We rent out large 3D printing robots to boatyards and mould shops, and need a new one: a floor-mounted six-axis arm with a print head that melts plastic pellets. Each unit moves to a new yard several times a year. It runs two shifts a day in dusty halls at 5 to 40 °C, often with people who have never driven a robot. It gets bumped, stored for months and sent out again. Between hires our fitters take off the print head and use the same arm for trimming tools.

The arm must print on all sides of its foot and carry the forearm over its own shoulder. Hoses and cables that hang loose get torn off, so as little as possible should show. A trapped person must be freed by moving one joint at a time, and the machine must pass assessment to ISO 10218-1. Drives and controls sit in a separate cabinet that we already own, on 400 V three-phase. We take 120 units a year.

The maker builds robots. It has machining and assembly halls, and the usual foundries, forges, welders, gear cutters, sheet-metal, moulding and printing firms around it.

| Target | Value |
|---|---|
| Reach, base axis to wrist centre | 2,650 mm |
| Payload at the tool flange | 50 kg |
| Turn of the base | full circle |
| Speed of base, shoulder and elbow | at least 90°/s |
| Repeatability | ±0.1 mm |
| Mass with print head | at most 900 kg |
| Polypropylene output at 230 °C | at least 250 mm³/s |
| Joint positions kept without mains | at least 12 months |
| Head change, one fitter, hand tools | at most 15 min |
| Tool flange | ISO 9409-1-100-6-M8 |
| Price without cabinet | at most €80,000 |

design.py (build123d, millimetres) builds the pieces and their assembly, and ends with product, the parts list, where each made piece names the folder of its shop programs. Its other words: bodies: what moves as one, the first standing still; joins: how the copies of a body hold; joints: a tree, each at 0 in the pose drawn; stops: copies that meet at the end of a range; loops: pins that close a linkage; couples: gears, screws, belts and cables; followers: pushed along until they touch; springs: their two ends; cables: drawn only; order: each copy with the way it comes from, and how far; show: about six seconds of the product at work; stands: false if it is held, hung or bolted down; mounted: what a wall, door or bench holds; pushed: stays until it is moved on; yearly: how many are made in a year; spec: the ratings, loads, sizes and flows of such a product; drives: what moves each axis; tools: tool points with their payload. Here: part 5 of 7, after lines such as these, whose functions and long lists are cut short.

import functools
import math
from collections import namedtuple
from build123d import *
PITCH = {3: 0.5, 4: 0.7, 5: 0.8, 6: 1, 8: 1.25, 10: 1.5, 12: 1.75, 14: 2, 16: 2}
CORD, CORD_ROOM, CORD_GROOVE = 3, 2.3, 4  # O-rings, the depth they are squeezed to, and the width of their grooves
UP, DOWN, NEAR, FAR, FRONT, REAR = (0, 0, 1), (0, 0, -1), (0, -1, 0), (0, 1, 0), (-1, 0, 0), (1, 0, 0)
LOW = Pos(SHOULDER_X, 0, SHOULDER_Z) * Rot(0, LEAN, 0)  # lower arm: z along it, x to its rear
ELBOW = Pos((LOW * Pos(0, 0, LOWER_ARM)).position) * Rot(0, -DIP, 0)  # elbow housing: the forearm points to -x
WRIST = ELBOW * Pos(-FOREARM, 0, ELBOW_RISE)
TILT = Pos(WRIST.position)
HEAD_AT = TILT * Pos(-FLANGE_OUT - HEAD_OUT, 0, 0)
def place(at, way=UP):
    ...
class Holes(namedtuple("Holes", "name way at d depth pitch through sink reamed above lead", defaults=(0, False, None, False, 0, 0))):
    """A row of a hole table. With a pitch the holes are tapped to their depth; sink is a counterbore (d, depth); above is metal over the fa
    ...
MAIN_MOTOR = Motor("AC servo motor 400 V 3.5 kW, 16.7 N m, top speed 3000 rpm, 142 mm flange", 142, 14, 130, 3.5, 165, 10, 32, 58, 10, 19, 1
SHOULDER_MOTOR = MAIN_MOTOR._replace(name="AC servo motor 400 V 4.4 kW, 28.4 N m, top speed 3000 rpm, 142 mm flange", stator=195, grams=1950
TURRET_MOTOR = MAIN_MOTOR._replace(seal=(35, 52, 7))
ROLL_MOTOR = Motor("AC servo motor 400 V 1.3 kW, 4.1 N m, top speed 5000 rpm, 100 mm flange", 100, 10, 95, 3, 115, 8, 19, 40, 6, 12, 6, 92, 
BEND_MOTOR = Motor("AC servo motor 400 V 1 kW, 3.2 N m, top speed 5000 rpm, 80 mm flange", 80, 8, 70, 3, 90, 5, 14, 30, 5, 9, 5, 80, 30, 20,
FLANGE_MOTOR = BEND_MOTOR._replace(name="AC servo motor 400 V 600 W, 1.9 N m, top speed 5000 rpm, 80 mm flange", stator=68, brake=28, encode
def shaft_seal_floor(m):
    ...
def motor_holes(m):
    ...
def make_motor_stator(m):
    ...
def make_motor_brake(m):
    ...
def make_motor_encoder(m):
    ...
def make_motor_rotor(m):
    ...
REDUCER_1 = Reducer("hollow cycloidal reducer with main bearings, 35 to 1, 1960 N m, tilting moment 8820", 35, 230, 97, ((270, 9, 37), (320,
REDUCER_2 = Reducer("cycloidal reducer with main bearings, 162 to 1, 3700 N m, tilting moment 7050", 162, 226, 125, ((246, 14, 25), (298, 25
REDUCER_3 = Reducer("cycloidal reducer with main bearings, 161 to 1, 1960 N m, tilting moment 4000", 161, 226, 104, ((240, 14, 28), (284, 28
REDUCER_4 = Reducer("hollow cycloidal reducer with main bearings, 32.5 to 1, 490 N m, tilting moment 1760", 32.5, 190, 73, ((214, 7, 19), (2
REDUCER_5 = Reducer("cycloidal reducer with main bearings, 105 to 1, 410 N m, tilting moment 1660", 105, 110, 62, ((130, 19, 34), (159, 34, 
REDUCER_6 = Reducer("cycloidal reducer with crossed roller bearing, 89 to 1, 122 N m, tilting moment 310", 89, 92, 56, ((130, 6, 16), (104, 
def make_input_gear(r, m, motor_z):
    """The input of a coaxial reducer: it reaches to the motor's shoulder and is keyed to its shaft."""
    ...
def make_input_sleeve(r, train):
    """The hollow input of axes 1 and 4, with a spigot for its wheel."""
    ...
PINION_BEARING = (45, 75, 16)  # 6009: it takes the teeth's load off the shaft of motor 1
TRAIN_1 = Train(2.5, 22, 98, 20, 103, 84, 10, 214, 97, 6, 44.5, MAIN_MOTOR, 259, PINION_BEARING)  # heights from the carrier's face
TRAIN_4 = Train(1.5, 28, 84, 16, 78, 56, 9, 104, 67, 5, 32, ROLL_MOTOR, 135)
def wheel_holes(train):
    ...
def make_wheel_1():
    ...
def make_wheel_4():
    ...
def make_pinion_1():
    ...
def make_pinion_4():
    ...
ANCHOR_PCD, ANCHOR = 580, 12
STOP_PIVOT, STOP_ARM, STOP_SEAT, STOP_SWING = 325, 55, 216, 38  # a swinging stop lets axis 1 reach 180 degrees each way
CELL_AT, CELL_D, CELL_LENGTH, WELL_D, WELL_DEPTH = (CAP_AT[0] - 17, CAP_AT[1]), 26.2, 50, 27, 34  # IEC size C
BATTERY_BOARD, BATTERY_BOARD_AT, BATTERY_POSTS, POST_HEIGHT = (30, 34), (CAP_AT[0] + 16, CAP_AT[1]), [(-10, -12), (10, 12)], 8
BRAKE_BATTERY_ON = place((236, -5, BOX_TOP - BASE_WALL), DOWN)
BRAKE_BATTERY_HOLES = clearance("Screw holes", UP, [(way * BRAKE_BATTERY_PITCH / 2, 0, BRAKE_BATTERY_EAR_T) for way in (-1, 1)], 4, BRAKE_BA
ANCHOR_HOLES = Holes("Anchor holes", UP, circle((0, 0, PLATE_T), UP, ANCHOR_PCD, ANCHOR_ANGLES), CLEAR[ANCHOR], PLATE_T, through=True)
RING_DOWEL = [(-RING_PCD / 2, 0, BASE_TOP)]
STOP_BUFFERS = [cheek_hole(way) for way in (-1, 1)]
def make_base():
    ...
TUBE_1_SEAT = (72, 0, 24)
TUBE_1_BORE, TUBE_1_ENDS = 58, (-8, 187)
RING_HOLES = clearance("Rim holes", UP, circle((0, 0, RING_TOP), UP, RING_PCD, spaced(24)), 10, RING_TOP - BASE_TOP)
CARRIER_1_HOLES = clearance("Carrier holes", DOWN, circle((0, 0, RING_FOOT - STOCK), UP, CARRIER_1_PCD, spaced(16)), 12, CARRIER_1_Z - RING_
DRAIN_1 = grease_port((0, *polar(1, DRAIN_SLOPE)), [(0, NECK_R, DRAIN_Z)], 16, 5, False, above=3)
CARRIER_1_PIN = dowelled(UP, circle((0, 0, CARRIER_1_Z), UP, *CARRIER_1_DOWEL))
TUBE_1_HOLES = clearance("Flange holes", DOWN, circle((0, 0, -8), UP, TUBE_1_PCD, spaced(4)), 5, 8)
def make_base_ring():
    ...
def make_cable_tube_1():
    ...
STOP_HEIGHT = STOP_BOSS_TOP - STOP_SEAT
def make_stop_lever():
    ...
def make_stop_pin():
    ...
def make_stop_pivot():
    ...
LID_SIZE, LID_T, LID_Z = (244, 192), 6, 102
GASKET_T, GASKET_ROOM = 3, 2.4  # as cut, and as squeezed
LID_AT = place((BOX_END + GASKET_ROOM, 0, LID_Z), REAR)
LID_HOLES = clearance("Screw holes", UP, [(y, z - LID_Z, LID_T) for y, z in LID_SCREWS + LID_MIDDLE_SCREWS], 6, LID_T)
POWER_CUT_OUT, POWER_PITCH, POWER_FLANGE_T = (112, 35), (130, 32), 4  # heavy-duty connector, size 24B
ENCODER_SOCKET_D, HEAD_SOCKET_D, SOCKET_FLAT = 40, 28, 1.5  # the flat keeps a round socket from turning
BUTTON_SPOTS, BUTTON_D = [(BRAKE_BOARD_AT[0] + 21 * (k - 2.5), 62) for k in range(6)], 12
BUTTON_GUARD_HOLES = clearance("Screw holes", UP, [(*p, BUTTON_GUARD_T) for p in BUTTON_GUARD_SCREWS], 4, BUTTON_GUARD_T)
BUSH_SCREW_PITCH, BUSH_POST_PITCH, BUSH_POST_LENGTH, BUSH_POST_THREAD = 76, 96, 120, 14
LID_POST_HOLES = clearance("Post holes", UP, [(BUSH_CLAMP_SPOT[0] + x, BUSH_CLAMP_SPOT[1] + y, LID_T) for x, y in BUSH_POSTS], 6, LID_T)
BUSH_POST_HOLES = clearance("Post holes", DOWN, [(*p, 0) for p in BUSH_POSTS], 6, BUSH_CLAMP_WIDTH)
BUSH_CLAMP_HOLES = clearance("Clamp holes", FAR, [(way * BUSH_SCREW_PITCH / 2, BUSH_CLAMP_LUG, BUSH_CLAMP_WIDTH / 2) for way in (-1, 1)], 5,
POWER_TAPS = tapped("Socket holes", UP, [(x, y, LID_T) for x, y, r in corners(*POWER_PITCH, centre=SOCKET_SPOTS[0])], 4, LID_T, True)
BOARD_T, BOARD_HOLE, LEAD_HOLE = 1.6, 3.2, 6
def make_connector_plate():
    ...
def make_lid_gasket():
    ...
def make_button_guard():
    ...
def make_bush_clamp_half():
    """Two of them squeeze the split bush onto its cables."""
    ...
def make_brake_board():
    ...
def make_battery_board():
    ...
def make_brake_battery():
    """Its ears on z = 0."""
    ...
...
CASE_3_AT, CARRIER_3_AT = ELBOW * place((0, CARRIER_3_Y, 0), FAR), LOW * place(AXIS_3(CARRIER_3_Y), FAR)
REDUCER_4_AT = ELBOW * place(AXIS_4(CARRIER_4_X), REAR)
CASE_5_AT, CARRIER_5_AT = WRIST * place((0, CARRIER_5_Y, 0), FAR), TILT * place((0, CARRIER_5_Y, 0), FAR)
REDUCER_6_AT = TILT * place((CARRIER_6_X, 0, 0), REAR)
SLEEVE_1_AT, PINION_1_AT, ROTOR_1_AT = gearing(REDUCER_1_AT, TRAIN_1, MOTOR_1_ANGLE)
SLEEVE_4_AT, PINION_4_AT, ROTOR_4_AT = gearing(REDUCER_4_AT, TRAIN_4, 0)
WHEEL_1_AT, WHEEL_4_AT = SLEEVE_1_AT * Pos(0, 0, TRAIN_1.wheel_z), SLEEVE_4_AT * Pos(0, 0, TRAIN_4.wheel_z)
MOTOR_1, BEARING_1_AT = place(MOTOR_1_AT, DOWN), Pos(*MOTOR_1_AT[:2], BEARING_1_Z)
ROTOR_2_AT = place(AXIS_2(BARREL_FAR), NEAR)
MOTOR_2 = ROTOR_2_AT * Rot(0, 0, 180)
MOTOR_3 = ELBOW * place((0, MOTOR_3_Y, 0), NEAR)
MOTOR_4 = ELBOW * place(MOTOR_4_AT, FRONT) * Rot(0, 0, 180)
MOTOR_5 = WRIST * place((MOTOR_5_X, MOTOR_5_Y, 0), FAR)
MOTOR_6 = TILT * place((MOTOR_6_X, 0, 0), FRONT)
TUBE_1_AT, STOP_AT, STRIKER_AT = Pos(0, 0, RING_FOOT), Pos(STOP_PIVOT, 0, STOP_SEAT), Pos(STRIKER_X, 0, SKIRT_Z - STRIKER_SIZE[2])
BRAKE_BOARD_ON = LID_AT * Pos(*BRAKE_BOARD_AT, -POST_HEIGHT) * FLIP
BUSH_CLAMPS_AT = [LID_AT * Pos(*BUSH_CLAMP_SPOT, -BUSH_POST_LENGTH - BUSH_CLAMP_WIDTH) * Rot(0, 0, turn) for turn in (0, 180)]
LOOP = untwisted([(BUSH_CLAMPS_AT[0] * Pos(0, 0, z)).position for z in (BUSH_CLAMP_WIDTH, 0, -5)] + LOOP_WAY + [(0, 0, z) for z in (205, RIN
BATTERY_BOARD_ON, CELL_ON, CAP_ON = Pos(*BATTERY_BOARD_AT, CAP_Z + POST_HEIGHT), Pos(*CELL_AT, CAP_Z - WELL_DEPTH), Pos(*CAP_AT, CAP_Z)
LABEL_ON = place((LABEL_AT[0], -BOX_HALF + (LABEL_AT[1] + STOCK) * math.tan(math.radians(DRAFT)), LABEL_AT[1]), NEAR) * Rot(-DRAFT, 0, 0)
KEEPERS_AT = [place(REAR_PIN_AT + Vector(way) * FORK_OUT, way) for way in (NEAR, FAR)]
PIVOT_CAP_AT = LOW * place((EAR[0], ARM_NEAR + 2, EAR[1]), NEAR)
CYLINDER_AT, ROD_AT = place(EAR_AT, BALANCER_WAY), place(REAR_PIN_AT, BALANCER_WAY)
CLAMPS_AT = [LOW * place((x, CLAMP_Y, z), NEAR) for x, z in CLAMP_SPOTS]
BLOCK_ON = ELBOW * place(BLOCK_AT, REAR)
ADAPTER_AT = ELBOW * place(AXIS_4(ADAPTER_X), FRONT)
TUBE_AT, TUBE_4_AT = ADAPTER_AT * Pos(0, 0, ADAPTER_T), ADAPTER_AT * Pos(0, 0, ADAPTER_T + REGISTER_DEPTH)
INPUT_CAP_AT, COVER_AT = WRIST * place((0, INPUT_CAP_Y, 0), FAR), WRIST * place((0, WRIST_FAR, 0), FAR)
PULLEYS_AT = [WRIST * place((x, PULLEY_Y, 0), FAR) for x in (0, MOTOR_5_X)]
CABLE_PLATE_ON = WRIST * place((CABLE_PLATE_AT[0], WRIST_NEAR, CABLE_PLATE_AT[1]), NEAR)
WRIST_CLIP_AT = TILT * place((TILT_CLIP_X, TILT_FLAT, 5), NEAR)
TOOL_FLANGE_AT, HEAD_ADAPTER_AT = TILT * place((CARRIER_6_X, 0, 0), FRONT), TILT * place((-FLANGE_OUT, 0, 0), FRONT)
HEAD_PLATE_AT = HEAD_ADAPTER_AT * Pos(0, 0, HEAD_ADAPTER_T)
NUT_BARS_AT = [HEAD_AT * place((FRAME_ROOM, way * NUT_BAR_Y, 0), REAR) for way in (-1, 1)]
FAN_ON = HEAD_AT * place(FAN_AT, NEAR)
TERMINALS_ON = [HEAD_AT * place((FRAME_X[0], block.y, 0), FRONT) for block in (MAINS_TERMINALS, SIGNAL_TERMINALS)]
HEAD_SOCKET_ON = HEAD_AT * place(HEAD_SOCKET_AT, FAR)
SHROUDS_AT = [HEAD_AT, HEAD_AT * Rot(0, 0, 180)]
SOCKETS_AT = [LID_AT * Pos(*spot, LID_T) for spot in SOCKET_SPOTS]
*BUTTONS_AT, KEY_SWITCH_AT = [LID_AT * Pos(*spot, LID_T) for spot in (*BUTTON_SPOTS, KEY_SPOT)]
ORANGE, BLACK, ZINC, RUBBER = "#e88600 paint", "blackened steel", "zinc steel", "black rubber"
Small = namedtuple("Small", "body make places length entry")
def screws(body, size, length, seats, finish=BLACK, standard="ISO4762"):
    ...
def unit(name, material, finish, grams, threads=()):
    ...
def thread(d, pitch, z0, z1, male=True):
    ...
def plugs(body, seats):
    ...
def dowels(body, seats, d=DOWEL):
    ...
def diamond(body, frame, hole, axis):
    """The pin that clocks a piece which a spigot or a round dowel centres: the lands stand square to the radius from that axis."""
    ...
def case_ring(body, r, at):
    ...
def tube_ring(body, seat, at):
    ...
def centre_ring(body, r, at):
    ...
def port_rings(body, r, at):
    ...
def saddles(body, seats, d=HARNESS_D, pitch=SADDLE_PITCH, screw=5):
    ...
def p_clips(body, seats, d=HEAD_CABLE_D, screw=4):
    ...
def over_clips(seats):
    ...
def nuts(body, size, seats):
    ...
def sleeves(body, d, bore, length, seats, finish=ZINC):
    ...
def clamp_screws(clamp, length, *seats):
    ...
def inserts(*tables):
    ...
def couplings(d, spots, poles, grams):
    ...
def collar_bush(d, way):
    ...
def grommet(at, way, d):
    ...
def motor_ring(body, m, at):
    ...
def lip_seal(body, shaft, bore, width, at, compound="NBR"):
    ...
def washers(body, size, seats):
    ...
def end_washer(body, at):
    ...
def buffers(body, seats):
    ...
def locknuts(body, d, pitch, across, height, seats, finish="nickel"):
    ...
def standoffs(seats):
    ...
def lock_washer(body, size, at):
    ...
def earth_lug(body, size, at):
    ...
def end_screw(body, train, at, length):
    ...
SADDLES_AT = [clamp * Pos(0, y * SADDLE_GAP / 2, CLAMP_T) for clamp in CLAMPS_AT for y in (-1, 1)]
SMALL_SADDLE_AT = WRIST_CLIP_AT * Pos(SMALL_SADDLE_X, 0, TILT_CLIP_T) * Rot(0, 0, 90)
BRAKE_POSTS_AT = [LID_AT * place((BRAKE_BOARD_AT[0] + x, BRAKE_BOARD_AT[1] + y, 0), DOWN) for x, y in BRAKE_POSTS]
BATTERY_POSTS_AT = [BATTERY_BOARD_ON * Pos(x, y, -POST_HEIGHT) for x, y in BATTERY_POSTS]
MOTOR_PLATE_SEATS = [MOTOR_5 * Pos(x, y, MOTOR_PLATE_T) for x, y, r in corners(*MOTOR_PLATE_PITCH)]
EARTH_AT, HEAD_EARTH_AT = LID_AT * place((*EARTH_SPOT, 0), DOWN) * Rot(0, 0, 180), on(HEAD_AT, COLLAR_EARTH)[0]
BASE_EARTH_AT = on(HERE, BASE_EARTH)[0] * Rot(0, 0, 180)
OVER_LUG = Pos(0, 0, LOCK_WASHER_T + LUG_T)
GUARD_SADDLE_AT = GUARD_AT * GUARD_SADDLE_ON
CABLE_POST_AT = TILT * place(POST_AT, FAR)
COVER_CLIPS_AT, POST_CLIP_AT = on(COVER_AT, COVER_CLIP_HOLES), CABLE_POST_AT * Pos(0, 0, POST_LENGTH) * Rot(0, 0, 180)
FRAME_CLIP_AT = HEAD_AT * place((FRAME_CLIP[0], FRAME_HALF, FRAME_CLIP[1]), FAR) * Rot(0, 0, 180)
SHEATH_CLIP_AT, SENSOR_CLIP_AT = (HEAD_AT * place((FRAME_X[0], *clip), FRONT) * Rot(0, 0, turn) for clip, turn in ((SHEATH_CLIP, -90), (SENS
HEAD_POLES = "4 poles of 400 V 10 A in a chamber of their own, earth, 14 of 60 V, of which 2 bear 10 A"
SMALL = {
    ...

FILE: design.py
    "Anchor nut": Small("base", lambda: make_nut(ANCHOR, 18, NUT_HEIGHT), on(HERE, ANCHOR_HOLES, lift=WASHERS[ANCHOR][2]), 40, {"bought": f"ISO4032 M{ANCHOR}", "finish": ZINC}),
    "Ring dowel": dowels("base", [Pos(RING_DOWEL[0])]),
    "Ring screw": screws("base", 10, 55, on(HERE, RING_HOLES)),
    "Carrier 1 screw": screws("base", 12, 50, on(HERE, CARRIER_1_HOLES)),
    "Carrier 1 O-ring": centre_ring("base", REDUCER_1, REDUCER_1_AT),
    "Carrier 1 dowel": diamond("base", HERE, CARRIER_1_PIN, REDUCER_1_AT),
    "Drain 1 O-ring": port_rings("base", REDUCER_1, REDUCER_1_AT),
    "Drain 1 plug": plugs("base", on(HERE, DRAIN_1)),
    "Cable tube 1 O-ring": tube_ring("base", TUBE_1_SEAT, TUBE_1_AT),
    "Cable tube 1 screw": screws("base", 5, 16, on(TUBE_1_AT, TUBE_1_HOLES)),
    "Base cable bush": Small("base", make_base_bush, LOOP[:1], 0, unit(f"split cable bush for a {TUBE_1_BORE} mm duct, seven ways", "EPDM rubber", RUBBER, 62)),
    "Bush post": Small(
        "base", make_bush_post, [seat * FLIP for seat in on(LID_AT, LID_POST_HOLES, lift=-LID_T)], 30,
        unit(f"female-female hexagon standoff M6 x {BUSH_POST_LENGTH}, 10 across flats, steel", "mild steel S235", ZINC, 76, [thread(6, PITCH[6], z, z + way * BUSH_POST_THREAD, False) for z, way in ((0, 1), (BUSH_POST_LENGTH, -1))]),
    ),
    "Bush post screw": screws("base", 6, 16, on(LID_AT, LID_POST_HOLES), ZINC),
    "Bush clamp washer": Small("base", lambda: make_washer(*LARGE_WASHER), on(BUSH_CLAMPS_AT[0], BUSH_POST_HOLES), 10, unit("large washer M6, ISO 7093", "mild steel S235", ZINC, 2.8)),
    "Bush clamp fixing screw": screws("base", 6, 35, on(BUSH_CLAMPS_AT[0], BUSH_POST_HOLES, lift=LARGE_WASHER[2]), ZINC),
    "Bush clamp screw": screws("base", 5, 35, on(BUSH_CLAMPS_AT[0], BUSH_CLAMP_HOLES), ZINC),
    "Bush clamp nut": nuts("base", 5, on(BUSH_CLAMPS_AT[1], BUSH_CLAMP_HOLES)),
    "Tube mouth": Small("base", make_tube_mouth, [TUBE_1_AT * place((0, 0, z), way) for z, way in zip(TUBE_1_ENDS[::-1], (UP, DOWN))], 20, unit(f"push-in nylon end bush for a {TUBE_1_BORE} mm conduit", "PA6", "black plastic", 10)),
    "Stop buffer": buffers("base", on(HERE, *STOP_BUFFERS)),
    "Lid screw": screws("base", 6, 20, on(LID_AT, LID_HOLES), ZINC),
    "Earth washer": lock_washer("base", 5, EARTH_AT),
    "Earth lug": earth_lug("base", 5, EARTH_AT),
    "Earth plain washer": washers("base", 5, [EARTH_AT * OVER_LUG]),
    "Earth screw": screws("base", 5, 8, [EARTH_AT * OVER_LUG * Pos(0, 0, WASHERS[5][2])], ZINC),
    "Base earth washer": lock_washer("base", 5, BASE_EARTH_AT),
    "Base earth lug": earth_lug("base", 5, BASE_EARTH_AT),
    "Base earth plain washer": washers("base", 5, [BASE_EARTH_AT * OVER_LUG]),
    "Base earth screw": screws("base", 5, 8, [BASE_EARTH_AT * OVER_LUG * Pos(0, 0, WASHERS[5][2])], ZINC),
    "Brake battery": Small("base", make_brake_battery, [BRAKE_BATTERY_ON], 60, unit("pack of nine lithium cells CR123A, 27 V 1.4 Ah, with fuse, diode and lead", "steel", "black plastic", 200)),
    "Brake battery screw": screws("base", 4, 10, on(BRAKE_BATTERY_ON, BRAKE_BATTERY_HOLES), ZINC),
    "Power socket screw": screws("base", 4, 10, on(LID_AT, POWER_TAPS, lift=POWER_FLANGE_T), ZINC),
    "Socket nut": locknuts("base", ENCODER_SOCKET_D, 1.5, 46, 6, [SOCKETS_AT[1] * place((0, 0, -LID_T), DOWN)]),
    "Supply socket nut": locknuts("base", HEAD_SOCKET_D, 1, 32, 4, [SOCKETS_AT[2] * place((0, 0, -LID_T), DOWN)]),
    "Button nut": locknuts("base", BUTTON_D, 0.75, 14, 2.5, [at * place((0, 0, -LID_T), DOWN) for at in (*BUTTONS_AT, KEY_SWITCH_AT)]),
    "Button guard screw": screws("base", 4, 12, on(LID_AT, BUTTON_GUARD_HOLES, lift=LID_T), ZINC),
    "Brake board post": standoffs(BRAKE_POSTS_AT),
    "Brake board screw": screws("base", 3, 6, [at * Pos(0, 0, POST_HEIGHT + BOARD_T) for at in BRAKE_POSTS_AT], ZINC, "ISO7045"),
    "Battery board post": standoffs(BATTERY_POSTS_AT),
    "Battery board screw": screws("base", 3, 6, [at * Pos(0, 0, POST_HEIGHT + BOARD_T) for at in BATTERY_POSTS_AT], ZINC, "ISO7045"),
    "Battery cap screw": screws("base", 4, 20, on(CAP_ON, CAP_HOLES)),
    "Wheel 1 screw": screws("input 1", TRAIN_1.screw, 20, on(WHEEL_1_AT, wheel_holes(TRAIN_1))),
    "Pinion 1 screw": end_screw("rotor 1", TRAIN_1, PINION_1_AT, 110),
    "Case 1 O-ring": case_ring("turret", REDUCER_1, REDUCER_1_AT),
    "Case 1 screw": screws("turret", 12, 45, on(REDUCER_1_AT, CASE_CUTS[REDUCER_1])),
    "Case 1 dowel": diamond("turret", HERE, CASE_1_PIN, REDUCER_1_AT),
    "Lip seal 1": lip_seal("turret", 70, 90, 10, place((0, 0, GEAR_ROOF + 10.5), DOWN)),
    "Motor 1 O-ring": motor_ring("turret", MAIN_MOTOR, MOTOR_1),
    "Motor 1 screw": screws("turret", 10, 30, on(MOTOR_1, motor_holes(MAIN_MOTOR))),
    "Striker screw": screws("turret", 12, 35, on(STRIKER_AT, STRIKER_HOLES), ORANGE),
    "Striker dowel": dowels("turret", on(HERE, STRIKER_DOWELS)[1:]),
    "Striker diamond dowel": diamond("turret", HERE, STRIKER_DOWELS, Pos(STRIKER_DOWELS.at[1])),
    "Case 2 O-ring": case_ring("turret", REDUCER_2, CASE_2_AT),
    "Case 2 screw": screws("turret", 12, 130, on(HERE, CASE_2_HOLES), ORANGE),
    "Case 2 dowel": diamond("turret", HERE, CASE_2_PIN, CASE_2_AT),
    "Lip seal 2": lip_seal("turret", 50, 72, 8, MOTOR_2 * Pos(0, 0, SEAL_SINK + 0.5), "FKM"),
    "Motor 2 O-ring": motor_ring("turret", SHOULDER_MOTOR, MOTOR_2),
    "Motor 2 screw": screws("turret", 10, 30, on(MOTOR_2, motor_holes(SHOULDER_MOTOR))),
    "Turret plug": plugs("turret", on(HERE, TURRET_PORT)),
    "Barrel plug": plugs("turret", on(HERE, BARREL_PORT)),
    "Shoulder buffer": buffers("turret", on(HERE, *SHOULDER_BUFFERS)),
    "Bracket screw": screws("turret", 12, 40, on(HERE, BRACKET_HOLES), ZINC),
    "Bracket dowel": dowels("turret", on(HERE, BRACKET_DOWELS)[1:]),
    "Bracket diamond dowel": diamond("turret", HERE, BRACKET_DOWELS, Pos(BRACKET_DOWELS.at[1])),
    "Near keeper screw": screws("turret", 6, 12, on(KEEPERS_AT[0], KEEPER_HOLES), ZINC),
    "Far keeper screw": screws("turret", 6, 12, on(KEEPERS_AT[1], KEEPER_HOLES), ZINC),
    "Guard screw": screws("turret", 8, 16, on(GUARD_AT, GUARD_HOLES), ZINC),
    "Guard saddle": saddles("turret", [GUARD_SADDLE_AT]),
    "Guard saddle screw": screws("turret", 5, 12, on(GUARD_AT, GUARD_SADDLE_HOLES), ZINC, "ISO7380"),
    "Guard saddle nut": nuts("turret", 5, [foot * Pos(0, 0, SADDLE_T) for foot in saddle_feet(GUARD_SADDLE_AT, SADDLE_PITCH)]),
    "Trunk clamp screw": clamp_screws(TRUNK_CLAMP, 30, TRUNK_CLAMP_AT),
    "Motor clamp screw": clamp_screws(MOTOR_CLAMP, 25, *MOTOR_CLAMPS_AT),
    "Bellows clip": Small("cylinder", make_bellows_clip, [CYLINDER_AT * Pos(0, 0, CYLINDER_END - BAND_WIDTH - 3)], 0, unit("worm-drive hose clip DIN 3017, 80 to 100, 9 wide", "stainless steel 304", "stainless steel", 26)),
    "Carrier 2 O-ring": centre_ring("lower arm", REDUCER_2, CARRIER_2_AT),
    "Carrier 3 O-ring": port_rings("lower arm", REDUCER_3, CARRIER_3_AT),
    "Hub dowel": diamond("lower arm", CARRIER_2_AT, CARRIER_PIN._replace(way=UP), CARRIER_2_AT),
    "Carrier 2 screw": screws("lower arm", 12, 130, on(CARRIER_2_AT, CARRIER_2_BOLTS)),
    "Disc dowel": diamond("lower arm", CARRIER_3_AT, CARRIER_PIN._replace(way=UP), CARRIER_3_AT),
    "Carrier 3 screw": screws("lower arm", 10, 50, on(LOW, CARRIER_3_HOLES[0]), ORANGE),
    "Carrier 3 bolt": screws("lower arm", 14, 50, on(LOW, CARRIER_3_HOLES[1]), ORANGE),
    "Arm plug": plugs("lower arm", on(LOW, HUB_PORT, DISC_PORTS)),
    "Arm buffer": buffers("lower arm", on(LOW, ARM_BUFFER)),
    "Pivot cap screw": screws("lower arm", 4, 12, on(PIVOT_CAP_AT, PIVOT_CAP_HOLES), ZINC),
    "Saddle": saddles("lower arm", SADDLES_AT),
    "Saddle screw": screws("lower arm", 5, 16, [seat for clamp in CLAMPS_AT for seat in on(clamp, CLAMP_HOLES, lift=SADDLE_T)], ZINC),
    "Case 3 O-ring": case_ring("elbow", REDUCER_3, CASE_3_AT),
    "Case 3 screw": screws("elbow", 10, 40, on(CASE_3_AT, CASE_CUTS[REDUCER_3])),
    "Case 3 dowel": diamond("elbow", ELBOW, CASE_3_PIN, CASE_3_AT),
    "Lip seal 3": lip_seal("elbow", 50, 72, 8, MOTOR_3 * Pos(0, 0, SEAL_SINK + 0.5), "FKM"),
    "Motor 3 O-ring": motor_ring("elbow", MAIN_MOTOR, MOTOR_3),
    "Motor 3 screw": screws("elbow", 10, 30, on(MOTOR_3, motor_holes(MAIN_MOTOR))),
    "Case 4 O-ring": case_ring("elbow", REDUCER_4, REDUCER_4_AT),
    "Case 4 screw": screws("elbow", 8, 30, on(REDUCER_4_AT, CASE_CUTS[REDUCER_4]), ORANGE),
    "Case 4 dowel": diamond("elbow", ELBOW, CASE_4_PIN, REDUCER_4_AT),
    "Lip seal 4": lip_seal("elbow", 45, 62, 8, ELBOW * place(AXIS_4(GEAR_4_FLOOR + 8.5), FRONT)),
    "Motor 4 O-ring": motor_ring("elbow", ROLL_MOTOR, MOTOR_4),
    "Motor 4 screw": screws("elbow", 8, 25, on(MOTOR_4, motor_holes(ROLL_MOTOR))),
    "Drum plug": plugs("elbow", on(ELBOW, ELBOW_PORT)),
    "Elbow plug": plugs("elbow", on(ELBOW, RING_PORT)),
    "Elbow buffer": buffers("elbow", on(ELBOW, ELBOW_BUFFER)),
    "Elbow saddle": saddles("elbow", [BLOCK_ON * Pos(0, 0, BLOCK_SIZE[2]) * Rot(0, 0, 90)]),
    "Elbow saddle screw": screws("elbow", 5, 35, on(BLOCK_ON, BLOCK_HOLES, lift=SADDLE_T), ZINC),
    "Wheel 4 screw": screws("input 4", TRAIN_4.screw, 16, on(WHEEL_4_AT, wheel_holes(TRAIN_4))),
    "Pinion 4 screw": end_screw("rotor 4", TRAIN_4, PINION_4_AT, 25),

    "Carrier 4 screw": screws("forearm", 10, 25, on(ADAPTER_AT, CARRIER_4_HOLES)),
    "Carrier 4 O-ring": centre_ring("forearm", REDUCER_4, REDUCER_4_AT),
    "Carrier 4 dowel": diamond("forearm", ADAPTER_AT, CARRIER_4_PIN, REDUCER_4_AT),
    "Outlet 4 O-ring": port_rings("forearm", REDUCER_4, REDUCER_4_AT),
    "Outlet 4 plug": plugs("forearm", on(ADAPTER_AT, OUTLET_4)),
    "Cable tube 4 O-ring": tube_ring("forearm", TUBE_4_SEAT, TUBE_4_AT),
    "Cable tube 4 screw": screws("forearm", 5, 16, on(TUBE_4_AT, TUBE_4_HOLES)),
    "Adapter dowel": dowels("forearm", [TUBE_AT * Pos(REAR_PCD / 2, 0, 0)]),
    "Tube screw": screws("forearm", 10, 45, on(TUBE_AT, TUBE_REAR_HOLES), ORANGE),
    "Calibration screw": screws("forearm", 10, 12, on(ADAPTER_AT, ADAPTER_MARK), ORANGE),
    "Calibration sleeve": sleeves("forearm", *MARK_SLEEVE, on(TUBE_AT, TUBE_MARK, lift=MARK_SLEEVE[2]), ORANGE),
    "Front calibration screw": screws("forearm", 10, 30, on(TUBE_AT, TUBE_MARK, lift=MARK_SLEEVE[2]), ORANGE),
    "Wrist dowel": dowels("forearm", [TUBE_AT * Pos(FRONT_PCD / 2, 0, TUBE_LENGTH)]),
    "Wrist screw": screws("forearm", 8, 35, on(WRIST, WRIST_HOLES), ORANGE),
    "Rear wrist screw": screws("forearm", 8, 45, on(TUBE_AT, TUBE_FRONT_HOLES), ORANGE),
    "Case 5 O-ring": case_ring("forearm", REDUCER_5, CASE_5_AT),
    "Case 5 screw": screws("forearm", 6, 45, on(INPUT_CAP_AT, INPUT_CAP_HOLES)),
    "Case 5 dowel": diamond("forearm", WRIST, CASE_5_PIN, CASE_5_AT),
    "Inlet 5 plug": plugs("forearm", on(INPUT_CAP_AT, INLET_5)),
    "Lip seal 5": lip_seal("forearm", 17, 30, 7, INPUT_CAP_AT * place((0, 0, INPUT_SEAL_Z), DOWN)),
    "Motor 5 screw": screws("forearm", 5, 14, on(MOTOR_5, motor_holes(BEND_MOTOR))),
    "Motor plate washer": washers("forearm", 5, MOTOR_PLATE_SEATS),
    "Motor plate screw": screws("forearm", 5, 16, [seat * Pos(0, 0, WASHERS[5][2]) for seat in MOTOR_PLATE_SEATS]),
    "Belt cover screw": screws("forearm", 4, 12, on(COVER_AT, COVER_HOLES), ORANGE),
    "Cable plate screw": screws("forearm", 4, 10, on(CABLE_PLATE_ON, CABLE_PLATE_HOLES), ZINC),
    "Gland nut": locknuts("forearm", GLAND_THREAD, 1.5, 32, 6, [CABLE_PLATE_ON * FLIP]),
    "Head cable gland": Small("forearm", make_gland, on(WRIST, HEAD_GLAND_HOLE), 10, unit("split cable gland M25 x 1.5 for a 10 mm cable, nylon", "PA6", "black plastic", 16, [thread(GLAND_THREAD, 1.5, 0, -10)])),
    "Cover clip": p_clips("forearm", COVER_CLIPS_AT),
    "Cover clip screw": screws("forearm", 4, 12, over_clips(COVER_CLIPS_AT), ZINC),
    "Cover clip nut": nuts("forearm", 4, [at * place((0, 0, -COVER_T), DOWN) for at in COVER_CLIPS_AT]),
    "Neck screw": screws("forearm", 6, 8, on(WRIST, *NECK_TAPS), ORANGE),
    "Wrist coupling": couplings(COUPLING_D, COUPLING_SPOTS[:-1], "400 V 10 A", 20),
    "Head coupling": couplings(HEAD_COUPLING_D, COUPLING_SPOTS[-1:], HEAD_POLES, 26),
    "Cable bush": Small("forearm", make_cable_bush, [WRIST], 0, unit(f"split cable bush for a {WRIST_BORE} mm duct, five ways", "EPDM rubber", RUBBER, 140)),
    "Input key": Small("input 5", make_key, [CASE_5_AT * INPUT_KEY_AT], 0, unit("parallel key DIN 6885 A 5 x 5 x 12", "steel C45", "steel", 2.1)),
    "Driven pulley washer": end_washer("input 5", PULLEYS_AT[0]),
    "Driven pulley screw": screws("input 5", 5, 12, [PULLEYS_AT[0] * Pos(0, 0, PULLEY_LENGTH + END_WASHER_T)], standard="ISO7380"),
    "Motor pulley washer": end_washer("rotor 5", PULLEYS_AT[1]),
    "Motor pulley screw": screws("rotor 5", 5, 12, [PULLEYS_AT[1] * Pos(0, 0, PULLEY_LENGTH + END_WASHER_T)], standard="ISO7380"),
    "Carrier 5 screw": screws("tilting body", 6, 20, on(TILT, CARRIER_5_HOLES)),
    "Carrier 5 dowel": diamond("tilting body", TILT, CARRIER_5_PIN, CARRIER_5_AT),
    "Outlet 5 O-ring": port_rings("tilting body", REDUCER_5, CARRIER_5_AT),
    "Carrier 5 cap": Small(
        "tilting body", make_end_cap, [CARRIER_5_AT * place((0, 0, END_CAP_SEAT.depth), DOWN)], END_CAP_SEAT.depth,
        unit(f"gearbox sealing cap {END_CAP_D} x {END_CAP_WIDTH}, nbr over a steel cup", "rubber", RUBBER, 4),
    ),
    "Wrist plug": plugs("tilting body", on(TILT, OUTLET_5, *PORTS_6)),
    "Post clip": p_clips("tilting body", [POST_CLIP_AT]),
    "Post clip screw": screws("tilting body", 4, 10, over_clips([POST_CLIP_AT]), ZINC),
    "Case 6 dowel": diamond("tilting body", TILT, CASE_6_PIN, REDUCER_6_AT),
    "Case 6 O-ring": case_ring("tilting body", REDUCER_6, REDUCER_6_AT),
    "Case 6 screw": screws("tilting body", 5, 20, on(REDUCER_6_AT, CASE_CUTS[REDUCER_6])),
    "Lip seal 6": lip_seal("tilting body", 25, 40, 7, MOTOR_6 * Pos(0, 0, FLANGE_MOTOR.pilot_length + CORD_ROOM + 0.5), "FKM"),
    "Motor 6 O-ring": motor_ring("tilting body", FLANGE_MOTOR, MOTOR_6),
    "Motor 6 screw": screws("tilting body", 5, 16, on(MOTOR_6, motor_holes(FLANGE_MOTOR))),
    "Wrist clip screw": screws("tilting body", 4, 12, on(WRIST_CLIP_AT, TILT_CLIP_HOLES), ZINC),
    "Small saddle": Small("tilting body", lambda: make_saddle(BRANCH_D, SMALL_SADDLE_PITCH, 4, 12), [SMALL_SADDLE_AT], 25, unit("two-hole saddle clamp for 22 mm conduit", "steel DC01", "black paint", 11)),
    "Small saddle screw": screws("tilting body", 4, 6, on(WRIST_CLIP_AT, TILT_CLIP_TAPS, lift=SADDLE_T), ZINC),
    "Carrier 6 screw": screws("flange", 6, 20, on(TOOL_FLANGE_AT, CARRIER_6_HOLES)),
    "Carrier 6 dowel": diamond("flange", TOOL_FLANGE_AT, CARRIER_6_PIN, REDUCER_6_AT),
    "Tool dowel": diamond("flange", TOOL_FLANGE_AT, TOOL_PIN, TOOL_FLANGE_AT),
    "Tool screw": screws("flange", 8, 20, on(HEAD_ADAPTER_AT, TOOL_HOLES)),
    "Adapter screw": screws("flange", 6, 8, on(HEAD_ADAPTER_AT, ADAPTER_TAP), ZINC),
    "Head earth washer": lock_washer("flange", 4, HEAD_EARTH_AT),
    "Head earth lug": earth_lug("flange", 4, HEAD_EARTH_AT),
    "Head earth screw": screws("flange", 4, 8, [HEAD_EARTH_AT * OVER_LUG], "stainless steel"),
    "Head dowel": diamond("flange", HEAD_ADAPTER_AT, HEAD_DOWEL, HEAD_ADAPTER_AT),
    "Head screw": screws("flange", 6, 20, on(HEAD_PLATE_AT, HEAD_HOLES)),
    "Mount dowel": dowels("flange", on(HEAD_PLATE_AT, HEAD_PLATE_DOWELS)),
    "Frame dowel": dowels("flange", on(HEAD_AT, MOUNT_DOWELS[0])),
    "Mount washer": Small("flange", lambda: make_washer(*CONICAL_WASHER), on(HEAD_PLATE_AT, TIE_HOLES), 10, unit("conical spring washer DIN 6796 for M6, 6.4 x 14 x 1.5", "spring steel", BLACK, 1.4)),
    "Mount screw": screws("flange", 6, 60, on(HEAD_PLATE_AT, TIE_HOLES, lift=CONICAL_WASHER[2])),
    "Insert": inserts(*FRAME_INSERTS),
    "Cover insert": inserts(COVER_INSERT),
    "Cover front screw": screws("flange", 4, 8, on(HEAD_AT, COVER_INSERT), ZINC),
    "Barrel set screw": Small("flange", lambda: make_set_screw(BARREL_LOCK.d, SET_SCREW_LENGTH), on(HEAD_AT, BARREL_LOCK), SET_SCREW_LENGTH, {"bought": f"ISO4026 M{BARREL_LOCK.d}x{SET_SCREW_LENGTH}", "finish": BLACK}),
    "Collar sleeve": sleeves("flange", SLEEVE_D, 5.3, FLOOR_T, on(HEAD_AT, JACKET_TAPS, lift=FLOOR_T)),
    "Collar screw": screws("flange", 5, 80, on(HEAD_AT, COLLAR_HOLES), "stainless steel"),
    "Hopper screw": screws("flange", 4, 12, on(HEAD_AT, HOPPER_HOLES)),
    "Housing screw": screws("flange", 4, 20, on(HEAD_AT, HOUSING_HOLES)),
    "Gearbox screw": screws("flange", 4, 60, on(HEAD_AT, GEARBOX_HOLES), ZINC),
    "Fan screw": screws("flange", 3, 16, on(HEAD_AT, FAN_TAPS, lift=FAN_T), ZINC, "ISO7380"),
    "Shroud screw": screws("flange", 3, 8, on(HEAD_AT, *COLLAR_TAPS, lift=SHROUD_T), "stainless steel", "ISO7380"),
    "Terminal screw": screws("flange", 2.9, 9.5, [HEAD_AT * place((FRAME_X[0] - TERMINAL_EAR, y, z), FRONT) for y, z in TERMINAL_SCREWS], ZINC, "TAPPING"),
    "Head socket nut": locknuts("flange", HEAD_SOCKET_D, 1, 32, 4, [HEAD_SOCKET_ON * place((0, 0, -COVER_WALL), DOWN)]),
    "Head cover screw": screws("flange", 4, 16, on(HEAD_AT, HEAD_COVER_HOLES)),
    "Frame clip": p_clips("flange", [FRAME_CLIP_AT]),
    "Frame clip screw": screws("flange", 4, 10, over_clips([FRAME_CLIP_AT]), ZINC),
    "Sheath clip": p_clips("flange", [SHEATH_CLIP_AT], SHEATH_D, 3),
    "Sheath clip screw": screws("flange", 2.9, 9.5, over_clips([SHEATH_CLIP_AT]), ZINC, "TAPPING"),
    "Sheath grommet": grommet(*GROMMETS[0]),
    "Motor lead grommet": grommet(*GROMMETS[1]),
    "Sheath bush": collar_bush(SHEATH_D, COLLAR_WIRE_WAYS[0]),
    "Sensor clip": p_clips("flange", [SENSOR_CLIP_AT], SENSOR_LEAD_D, 3),
    "Sensor clip screw": screws("flange", 2.9, 9.5, over_clips([SENSOR_CLIP_AT]), ZINC, "TAPPING"),
    "Sensor grommet": grommet(*GROMMETS[2]),
    "Sensor bush": collar_bush(SENSOR_LEAD_D, COLLAR_WIRE_WAYS[1]),
    "Cross pin": Small("screw", make_spring_pin, [HEAD_AT * place((CROSS_PIN_LENGTH / 2, 0, CROSS_PIN_Z), REAR)], CROSS_PIN_LENGTH, unit(f"slotted spring pin ISO 8752 {CROSS_PIN} x {CROSS_PIN_LENGTH}", "spring steel", BLACK, 2.3)),
}


def fitted(name):
    piece = SMALL[name].make()
    return [at * piece for at in SMALL[name].places]


if __name__ == "__main__":
    clamp_plate, keeper, shroud_half = make_clamp_plate(), make_keeper(), make_shroud_half()
    bush_clamp, trunk_clamp, motor_clamp, nut_bar = make_bush_clamp_half(), make_trunk_clamp_half(), make_motor_clamp_half(), make_nut_bar()
    socket, button, heater, cut_out = make_receptacle(HEAD_SOCKET_D), make_button(), make_band(HEATER_LENGTH, HEATER_D, 20), make_band(CUT_OUT_LENGTH, 33, 14)
    assembly = Compound(children=[
        HERE * make_base(),  # Base-1
        HERE * make_base_ring(),  # Base ring-1
        TUBE_1_AT * make_cable_tube_1(),  # Cable tube 1-1
        STOP_AT * make_stop_lever(),  # Stop lever-1
        STOP_AT * Pos(-STOP_ARM, 0, STOP_HEIGHT) * make_stop_pin(),  # Stop pin-1
        STOP_AT * make_stop_pivot(),  # Stop pivot-1
        LID_AT * make_connector_plate(),  # Connector plate-1
        LID_AT * Pos(0, 0, -(GASKET_T + GASKET_ROOM) / 2) * make_lid_gasket(),  # Lid gasket-1
        SOCKETS_AT[0] * make_power_socket(),  # Power socket-1
        SOCKETS_AT[1] * make_receptacle(ENCODER_SOCKET_D),  # Base socket-1
        *[at * button for at in BUTTONS_AT],  # Brake button
        LID_AT * Pos(0, 0, LID_T) * make_button_guard(),  # Button guard-1
        KEY_SWITCH_AT * make_button(keyed=True),  # Key switch-1
        *[at * bush_clamp for at in BUSH_CLAMPS_AT],  # Bush clamp half
        BRAKE_BOARD_ON * make_brake_board(),  # Brake board-1
        BATTERY_BOARD_ON * make_battery_board(),  # Battery board-1
        CELL_ON * rings([(CELL_D, 0, CELL_LENGTH)]),  # Battery-1
        CAP_ON * make_battery_cap(),  # Battery cap-1
        LABEL_ON * make_label(),  # Warning label-1
        REDUCER_1_AT * make_carrier(REDUCER_1),  # Reducer 1 carrier-1
        REDUCER_1_AT * make_case(REDUCER_1),  # Reducer 1 case-1
        SLEEVE_1_AT * make_input_sleeve(REDUCER_1, TRAIN_1),  # Reducer 1 input-1
        WHEEL_1_AT * make_wheel_1(),  # Wheel 1-1
        PINION_1_AT * make_pinion_1(),  # Pinion 1-1
        BEARING_1_AT * make_bearing_ring(*PINION_BEARING, True),  # Pinion bearing outer ring-1
        BEARING_1_AT * make_bearing_ring(*PINION_BEARING, False),  # Pinion bearing inner ring-1
        MOTOR_1 * make_motor_stator(TURRET_MOTOR),  # Motor 1 stator-1
        MOTOR_1 * make_motor_brake(TURRET_MOTOR),  # Motor 1 brake-1
        MOTOR_1 * make_motor_encoder(TURRET_MOTOR),  # Motor 1 encoder-1
        ROTOR_1_AT * make_motor_rotor(TURRET_MOTOR),  # Motor 1 rotor-1
        MOTOR_1 * Pos(0, 0, shaft_seal_floor(TURRET_MOTOR)) * make_lip_seal(*TURRET_MOTOR.seal),  # Motor 1 shaft seal-1
        HERE * make_turret(),  # Turret-1
        STRIKER_AT * make_striker(),  # Striker-1
        GUARD_AT * make_harness_guard(),  # Harness guard-1
        *[at * trunk_clamp for at in halves(TRUNK_CLAMP, TRUNK_CLAMP_AT)],  # Trunk clamp half
        *[at * motor_clamp for at in halves(MOTOR_CLAMP, *MOTOR_CLAMPS_AT)],  # Motor clamp half
        CASE_2_AT * make_case(REDUCER_2),  # Reducer 2 case-1
        CARRIER_2_AT * make_carrier(REDUCER_2),  # Reducer 2 carrier-1
        CASE_2_AT * make_input_gear(REDUCER_2, SHOULDER_MOTOR, BARREL_FAR - CARRIER_2_Y),  # Reducer 2 input-1
        MOTOR_2 * make_motor_stator(SHOULDER_MOTOR),  # Motor 2 stator-1
        MOTOR_2 * make_motor_brake(SHOULDER_MOTOR),  # Motor 2 brake-1
        MOTOR_2 * make_motor_encoder(SHOULDER_MOTOR),  # Motor 2 encoder-1
        ROTOR_2_AT * make_motor_rotor(SHOULDER_MOTOR),  # Motor 2 rotor-1
        HERE * make_balancer_bracket(),  # Balancer bracket-1
        KEEPERS_AT[0] * place((0, 0, -0.25), DOWN) * make_rear_pin(),  # Rear pin-1
        *[at * keeper for at in KEEPERS_AT],  # Keeper
        CYLINDER_AT * make_balancer_cylinder(),  # Balancer cylinder-1
        ROD_AT * make_balancer_rod(),  # Balancer rod-1
        CYLINDER_AT * Pos(0, 0, CYLINDER_END) * make_balancer_bellows(),  # Balancer bellows-1
        PIVOT_CAP_AT * place((0, 0, -0.25), DOWN) * make_front_pin(),  # Front pin-1
        PIVOT_CAP_AT * make_pivot_cap(),  # Pivot cap-1
        LOW * make_lower_arm(),  # Lower arm-1
        *[at * clamp_plate for at in CLAMPS_AT],  # Clamp plate
        CARRIER_3_AT * make_carrier(REDUCER_3),  # Reducer 3 carrier-1
        CASE_3_AT * make_case(REDUCER_3),  # Reducer 3 case-1
        CASE_3_AT * make_input_gear(REDUCER_3, MAIN_MOTOR, MOTOR_3_Y - CARRIER_3_Y),  # Reducer 3 input-1
        MOTOR_3 * make_motor_stator(MAIN_MOTOR),  # Motor 3 stator-1
        MOTOR_3 * make_motor_brake(MAIN_MOTOR),  # Motor 3 brake-1
        MOTOR_3 * make_motor_encoder(MAIN_MOTOR),  # Motor 3 encoder-1
        MOTOR_3 * make_motor_rotor(MAIN_MOTOR),  # Motor 3 rotor-1
        ELBOW * make_elbow_housing(),  # Elbow housing-1
        BLOCK_ON * make_harness_block(),  # Harness block-1
        REDUCER_4_AT * make_case(REDUCER_4),  # Reducer 4 case-1
        REDUCER_4_AT * make_carrier(REDUCER_4),  # Reducer 4 carrier-1
        SLEEVE_4_AT * make_input_sleeve(REDUCER_4, TRAIN_4),  # Reducer 4 input-1
        WHEEL_4_AT * make_wheel_4(),  # Wheel 4-1
        PINION_4_AT * make_pinion_4(),  # Pinion 4-1

        MOTOR_4 * make_motor_stator(ROLL_MOTOR),  # Motor 4 stator-1
        MOTOR_4 * make_motor_brake(ROLL_MOTOR),  # Motor 4 brake-1
        MOTOR_4 * make_motor_encoder(ROLL_MOTOR),  # Motor 4 encoder-1
        ROTOR_4_AT * make_motor_rotor(ROLL_MOTOR),  # Motor 4 rotor-1
        MOTOR_4 * Pos(0, 0, shaft_seal_floor(ROLL_MOTOR)) * make_lip_seal(*ROLL_MOTOR.seal),  # Motor 4 shaft seal-1
        ADAPTER_AT * make_adapter_ring(),  # Adapter ring-1
        TUBE_4_AT * make_cable_tube_4(),  # Cable tube 4-1
        TUBE_AT * make_forearm_tube(),  # Forearm tube-1
        WRIST * make_wrist_housing(),  # Wrist housing-1
        CASE_5_AT * make_case(REDUCER_5),  # Reducer 5 case-1
        CARRIER_5_AT * make_carrier(REDUCER_5),  # Reducer 5 carrier-1
        CASE_5_AT * make_input_shaft(),  # Reducer 5 input-1
        INPUT_CAP_AT * make_input_cap(),  # Input cap-1
        INPUT_CAP_AT * Pos(0, 0, INPUT_BEARING_Z) * rings([(35, 0, 10)], [(22.9, 0, 10)]),  # Input bearing outer ring-1
        INPUT_CAP_AT * Pos(0, 0, INPUT_BEARING_Z) * rings([(22.8, 0, 10)], [(17, 0, 10)]),  # Input bearing inner ring-1
        PULLEYS_AT[0] * make_pulley(0),  # Driven pulley-1
        PULLEYS_AT[1] * make_pulley(),  # Pulley-1
        WRIST * place((0, BELT_Y, 0), FAR) * make_belt(),  # Belt-1
        MOTOR_5 * make_motor_plate(),  # Motor plate-1
        MOTOR_5 * make_motor_stator(BEND_MOTOR),  # Motor 5 stator-1
        MOTOR_5 * make_motor_brake(BEND_MOTOR),  # Motor 5 brake-1
        MOTOR_5 * make_motor_encoder(BEND_MOTOR),  # Motor 5 encoder-1
        MOTOR_5 * make_motor_rotor(BEND_MOTOR),  # Motor 5 rotor-1
        COVER_AT * make_belt_cover(),  # Belt cover-1
        CABLE_PLATE_ON * make_cable_plate(),  # Cable plate-1
        CABLE_PLATE_ON * Pos(0, 0, CABLE_PLATE_T) * make_elbow_gland(),  # Elbow gland-1
        TILT * make_tilting_body(),  # Tilting body-1
        WRIST_CLIP_AT * make_wrist_clip(),  # Wrist clip-1
        CABLE_POST_AT * make_cable_post(),  # Cable post-1
        REDUCER_6_AT * make_case(REDUCER_6),  # Reducer 6 case-1
        REDUCER_6_AT * make_carrier(REDUCER_6),  # Reducer 6 carrier-1
        REDUCER_6_AT * make_input_gear(REDUCER_6, FLANGE_MOTOR, MOTOR_6_X - CARRIER_6_X),  # Reducer 6 input-1
        MOTOR_6 * make_motor_stator(FLANGE_MOTOR),  # Motor 6 stator-1
        MOTOR_6 * make_motor_brake(FLANGE_MOTOR),  # Motor 6 brake-1
        MOTOR_6 * make_motor_encoder(FLANGE_MOTOR),  # Motor 6 encoder-1
        MOTOR_6 * make_motor_rotor(FLANGE_MOTOR),  # Motor 6 rotor-1
        TOOL_FLANGE_AT * make_tool_flange(),  # Tool flange-1
        HEAD_ADAPTER_AT * make_head_adapter(),  # Head adapter-1
        HEAD_PLATE_AT * make_head_plate(),  # Head plate-1
        HEAD_AT * make_head_mount(),  # Head mount-1
        HEAD_AT * make_head_frame(),  # Head frame-1
        *[at * nut_bar for at in NUT_BARS_AT],  # Nut bar
        HEAD_AT * make_head_cover(),  # Head cover-1
        *[at * socket for at in (HEAD_SOCKET_ON, SOCKETS_AT[2])],  # Head socket
        TERMINALS_ON[0] * make_terminal_block(MAINS_TERMINALS),  # Terminal block-1
        TERMINALS_ON[1] * make_terminal_block(SIGNAL_TERMINALS),  # Signal terminal block-1
        HEAD_AT * make_hopper(),  # Hopper-1
        HEAD_AT * make_cooling_jacket(),  # Cooling jacket-1
        FAN_ON * make_fan_frame(),  # Fan frame-1
        FAN_ON * make_fan_rotor(),  # Fan rotor-1
        HEAD_AT * make_bearing_housing(),  # Bearing housing-1
        HEAD_AT * Pos(0, 0, THRUST_Z) * make_thrust_housing_washer(),  # Thrust bearing housing washer-1
        HEAD_AT * Pos(0, 0, THRUST_Z) * make_thrust_shaft_washer(),  # Thrust bearing shaft washer-1
        HEAD_AT * make_spindle(),  # Spindle-1
        HEAD_AT * make_extruder_screw(),  # Extruder screw-1
        HEAD_AT * make_gear_motor_case(),  # Screw drive case-1
        HEAD_AT * make_gear_motor_output(),  # Screw drive output-1
        HEAD_AT * make_shroud_collar(),  # Shroud collar-1
        HEAD_AT * make_barrel(),  # Barrel-1
        *[HEAD_AT * Pos(0, 0, z) * heater for z in HEATER_Z],  # Band heater
        *[HEAD_AT * Pos(0, 0, z) * cut_out for z in CUT_OUT_Z],  # Cut-out
        HEAD_AT * make_nozzle(),  # Nozzle-1
        *[at * shroud_half for at in SHROUDS_AT],  # Shroud half
        *fitted("Anchor"),  # Anchor
        *fitted("Anchor washer"),  # Anchor washer
        *fitted("Anchor nut"),  # Anchor nut
        *fitted("Ring dowel"),  # Ring dowel
        *fitted("Ring screw"),  # Ring screw
        *fitted("Carrier 1 screw"),  # Carrier 1 screw
        *fitted("Carrier 1 O-ring"),  # Carrier 1 O-ring
        *fitted("Carrier 1 dowel"),  # Carrier 1 dowel
        *fitted("Drain 1 O-ring"),  # Drain 1 O-ring
        *fitted("Drain 1 plug"),  # Drain 1 plug
        *fitted("Cable tube 1 O-ring"),  # Cable tube 1 O-ring
        *fitted("Cable tube 1 screw"),  # Cable tube 1 screw
        *fitted("Base cable bush"),  # Base cable bush
        *fitted("Bush post"),  # Bush post
        *fitted("Bush post screw"),  # Bush post screw
        *fitted("Bush clamp washer"),  # Bush clamp washer
        *fitted("Bush clamp fixing screw"),  # Bush clamp fixing screw
        *fitted("Bush clamp screw"),  # Bush clamp screw
        *fitted("Bush clamp nut"),  # Bush clamp nut
        *fitted("Tube mouth"),  # Tube mouth
        *fitted("Stop buffer"),  # Stop buffer
        *fitted("Lid screw"),  # Lid screw
        *fitted("Earth washer"),  # Earth washer
        *fitted("Earth lug"),  # Earth lug
        *fitted("Earth plain washer"),  # Earth plain washer
        *fitted("Earth screw"),  # Earth screw
        *fitted("Base earth washer"),  # Base earth washer
        *fitted("Base earth lug"),  # Base earth lug
        *fitted("Base earth plain washer"),  # Base earth plain washer
        *fitted("Base earth screw"),  # Base earth screw
        *fitted("Brake battery"),  # Brake battery
        *fitted("Brake battery screw"),  # Brake battery screw
        *fitted("Power socket screw"),  # Power socket screw
        *fitted("Socket nut"),  # Socket nut
        *fitted("Supply socket nut"),  # Supply socket nut
        *fitted("Button nut"),  # Button nut
        *fitted("Button guard screw"),  # Button guard screw
        *fitted("Brake board post"),  # Brake board post
        *fitted("Brake board screw"),  # Brake board screw
        *fitted("Battery board post"),  # Battery board post
        *fitted("Battery board screw"),  # Battery board screw
        *fitted("Battery cap screw"),  # Battery cap screw
        *fitted("Wheel 1 screw"),  # Wheel 1 screw
        *fitted("Pinion 1 screw"),  # Pinion 1 screw
        *fitted("Case 1 O-ring"),  # Case 1 O-ring
        *fitted("Case 1 screw"),  # Case 1 screw
        *fitted("Case 1 dowel"),  # Case 1 dowel
        *fitted("Lip seal 1"),  # Lip seal 1
        *fitted("Motor 1 O-ring"),  # Motor 1 O-ring
        *fitted("Motor 1 screw"),  # Motor 1 screw
        *fitted("Striker screw"),  # Striker screw
        *fitted("Striker dowel"),  # Striker dowel
        *fitted("Striker diamond dowel"),  # Striker diamond dowel
        *fitted("Case 2 O-ring"),  # Case 2 O-ring
        *fitted("Case 2 screw"),  # Case 2 screw
        *fitted("Case 2 dowel"),  # Case 2 dowel
        *fitted("Lip seal 2"),  # Lip seal 2
        *fitted("Motor 2 O-ring"),  # Motor 2 O-ring
        *fitted("Motor 2 screw"),  # Motor 2 screw
        *fitted("Turret plug"),  # Turret plug
        *fitted("Barrel plug"),  # Barrel plug
        *fitted("Shoulder buffer"),  # Shoulder buffer
        *fitted("Bracket screw"),  # Bracket screw
        *fitted("Bracket dowel"),  # Bracket dowel
        *fitted("Bracket diamond dowel"),  # Bracket diamond dowel
        *fitted("Near keeper screw"),  # Near keeper screw
        *fitted("Far keeper screw"),  # Far keeper screw
        *fitted("Guard screw"),  # Guard screw
        *fitted("Guard saddle"),  # Guard saddle
        *fitted("Guard saddle screw"),  # Guard saddle screw
        *fitted("Guard saddle nut"),  # Guard saddle nut
        *fitted("Trunk clamp screw"),  # Trunk clamp screw
        *fitted("Motor clamp screw"),  # Motor clamp screw
        *fitted("Bellows clip"),  # Bellows clip
        *fitted("Carrier 2 O-ring"),  # Carrier 2 O-ring
        *fitted("Carrier 3 O-ring"),  # Carrier 3 O-ring
        *fitted("Hub dowel"),  # Hub dowel
        *fitted("Carrier 2 screw"),  # Carrier 2 screw
        *fitted("Disc dowel"),  # Disc dowel
        *fitted("Carrier 3 screw"),  # Carrier 3 screw
        *fitted("Carrier 3 bolt"),  # Carrier 3 bolt
        *fitted("Arm plug"),  # Arm plug
        *fitted("Arm buffer"),  # Arm buffer
        *fitted("Pivot cap screw"),  # Pivot cap screw
        *fitted("Saddle"),  # Saddle
        *fitted("Saddle screw"),  # Saddle screw
        *fitted("Case 3 O-ring"),  # Case 3 O-ring
        *fitted("Case 3 screw"),  # Case 3 screw
        *fitted("Case 3 dowel"),  # Case 3 dowel
        *fitted("Lip seal 3"),  # Lip seal 3
        *fitted("Motor 3 O-ring"),  # Motor 3 O-ring
        *fitted("Motor 3 screw"),  # Motor 3 screw
        *fitted("Case 4 O-ring"),  # Case 4 O-ring
        *fitted("Case 4 screw"),  # Case 4 screw
        *fitted("Case 4 dowel"),  # Case 4 dowel
        *fitted("Lip seal 4"),  # Lip seal 4
        *fitted("Motor 4 O-ring"),  # Motor 4 O-ring
        *fitted("Motor 4 screw"),  # Motor 4 screw
        *fitted("Drum plug"),  # Drum plug
        *fitted("Elbow plug"),  # Elbow plug
        *fitted("Elbow buffer"),  # Elbow buffer
        *fitted("Elbow saddle"),  # Elbow saddle
        *fitted("Elbow saddle screw"),  # Elbow saddle screw
        *fitted("Wheel 4 screw"),  # Wheel 4 screw
        *fitted("Pinion 4 screw"),  # Pinion 4 screw
        *fitted("Carrier 4 screw"),  # Carrier 4 screw
        *fitted("Carrier 4 O-ring"),  # Carrier 4 O-ring
        *fitted("Carrier 4 dowel"),  # Carrier 4 dowel
        *fitted("Outlet 4 O-ring"),  # Outlet 4 O-ring
        *fitted("Outlet 4 plug"),  # Outlet 4 plug
        *fitted("Cable tube 4 O-ring"),  # Cable tube 4 O-ring
        *fitted("Cable tube 4 screw"),  # Cable tube 4 screw
        *fitted("Adapter dowel"),  # Adapter dowel
        *fitted("Tube screw"),  # Tube screw
        *fitted("Calibration screw"),  # Calibration screw
        *fitted("Calibration sleeve"),  # Calibration sleeve
        *fitted("Front calibration screw"),  # Front calibration screw
        *fitted("Wrist dowel"),  # Wrist dowel
        *fitted("Wrist screw"),  # Wrist screw
        *fitted("Rear wrist screw"),  # Rear wrist screw
        *fitted("Case 5 O-ring"),  # Case 5 O-ring
        *fitted("Case 5 screw"),  # Case 5 screw
        *fitted("Case 5 dowel"),  # Case 5 dowel
        *fitted("Inlet 5 plug"),  # Inlet 5 plug
        *fitted("Lip seal 5"),  # Lip seal 5
        *fitted("Motor 5 screw"),  # Motor 5 screw
        *fitted("Motor plate washer"),  # Motor plate washer
        *fitted("Motor plate screw"),  # Motor plate screw
        *fitted("Belt cover screw"),  # Belt cover screw
        *fitted("Cable plate screw"),  # Cable plate screw
        *fitted("Gland nut"),  # Gland nut
        *fitted("Head cable gland"),  # Head cable gland
        *fitted("Cover clip"),  # Cover clip
        *fitted("Cover clip screw"),  # Cover clip screw
        *fitted("Cover clip nut"),  # Cover clip nut
        *fitted("Neck screw"),  # Neck screw
        *fitted("Wrist coupling"),  # Wrist coupling
        *fitted("Head coupling"),  # Head coupling
        *fitted("Cable bush"),  # Cable bush
        *fitted("Input key"),  # Input key
        *fitted("Driven pulley washer"),  # Driven pulley washer
        *fitted("Driven pulley screw"),  # Driven pulley screw
        *fitted("Motor pulley washer"),  # Motor pulley washer
        *fitted("Motor pulley screw"),  # Motor pulley screw
        *fitted("Carrier 5 screw"),  # Carrier 5 screw
        *fitted("Carrier 5 dowel"),  # Carrier 5 dowel
        *fitted("Outlet 5 O-ring"),  # Outlet 5 O-ring
        *fitted("Carrier 5 cap"),  # Carrier 5 cap
        *fitted("Wrist plug"),  # Wrist plug
        *fitted("Post clip"),  # Post clip
        *fitted("Post clip screw"),  # Post clip screw
        *fitted("Case 6 dowel"),  # Case 6 dowel
        *fitted("Case 6 O-ring"),  # Case 6 O-ring
        *fitted("Case 6 screw"),  # Case 6 screw
        *fitted("Lip seal 6"),  # Lip seal 6
        *fitted("Motor 6 O-ring"),  # Motor 6 O-ring
        *fitted("Motor 6 screw"),  # Motor 6 screw
        *fitted("Wrist clip screw"),  # Wrist clip screw
        *fitted("Small saddle"),  # Small saddle
        *fitted("Small saddle screw"),  # Small saddle screw
        *fitted("Carrier 6 screw"),  # Carrier 6 screw
        *fitted("Carrier 6 dowel"),  # Carrier 6 dowel
        *fitted("Tool dowel"),  # Tool dowel
        *fitted("Tool screw"),  # Tool screw
        *fitted("Adapter screw"),  # Adapter screw
        *fitted("Head earth washer"),  # Head earth washer
        *fitted("Head earth lug"),  # Head earth lug
        *fitted("Head earth screw"),  # Head earth screw
        *fitted("Head dowel"),  # Head dowel
        *fitted("Head screw"),  # Head screw
        *fitted("Mount dowel"),  # Mount dowel
        *fitted("Frame dowel"),  # Frame dowel
        *fitted("Mount washer"),  # Mount washer
        *fitted("Mount screw"),  # Mount screw
        *fitted("Insert"),  # Insert
        *fitted("Cover insert"),  # Cover insert
        *fitted("Cover front screw"),  # Cover front screw
        *fitted("Barrel set screw"),  # Barrel set screw
        *fitted("Collar sleeve"),  # Collar sleeve
        *fitted("Collar screw"),  # Collar screw
        *fitted("Hopper screw"),  # Hopper screw
        *fitted("Housing screw"),  # Housing screw
        *fitted("Gearbox screw"),  # Gearbox screw
        *fitted("Fan screw"),  # Fan screw
        *fitted("Shroud screw"),  # Shroud screw
        *fitted("Terminal screw"),  # Terminal screw
        *fitted("Head socket nut"),  # Head socket nut
        *fitted("Head cover screw"),  # Head cover screw
        *fitted("Frame clip"),  # Frame clip
        *fitted("Frame clip screw"),  # Frame clip screw
        *fitted("Sheath clip"),  # Sheath clip
        *fitted("Sheath clip screw"),  # Sheath clip screw
        *fitted("Sheath grommet"),  # Sheath grommet
        *fitted("Motor lead grommet"),  # Motor lead grommet
        *fitted("Sheath bush"),  # Sheath bush
        *fitted("Sensor clip"),  # Sensor clip
        *fitted("Sensor clip screw"),  # Sensor clip screw
        *fitted("Sensor grommet"),  # Sensor grommet
        *fitted("Sensor bush"),  # Sensor bush
        *fitted("Cross pin"),  # Cross pin
    ])


# ---------------------------------------------------------------- The product
def spot(frame, *xyz):
    return [round(v, 3) for v in (frame * Pos(*xyz)).position]


def heading(frame, way=UP):
    return [round(v, 6) for v in (Rotation(frame.orientation) * Pos(Vector(way).normalized())).position]


def one(*names):
    return [f"{name}-1" for name in names]


def numbered(name, count):
    return [f"{name}-{k + 1}" for k in range(count)]


def copies(*names):
    return [copy for name in names for copy in numbered(name, len(SMALL[name].places))]


def made(material, finish, **more):
    return {"material": material, "finish": finish, **more}


def male_and_female(*tables):
    return [entry for table in tables if isinstance(table, Holes) for entry in table.threads()]


IRON, CAST_ALUMINIUM, ALUMINIUM, SHEET = "ductile iron", "aluminium A356", "aluminium 6061-T6", "mild steel S235"
MADE = {
    "Base": made(IRON, ORANGE),
    "Base ring": made(IRON, ORANGE),
    "Cable tube 1": made("steel C45", "ground steel"),
    "Stop lever": made("steel C45", ORANGE),
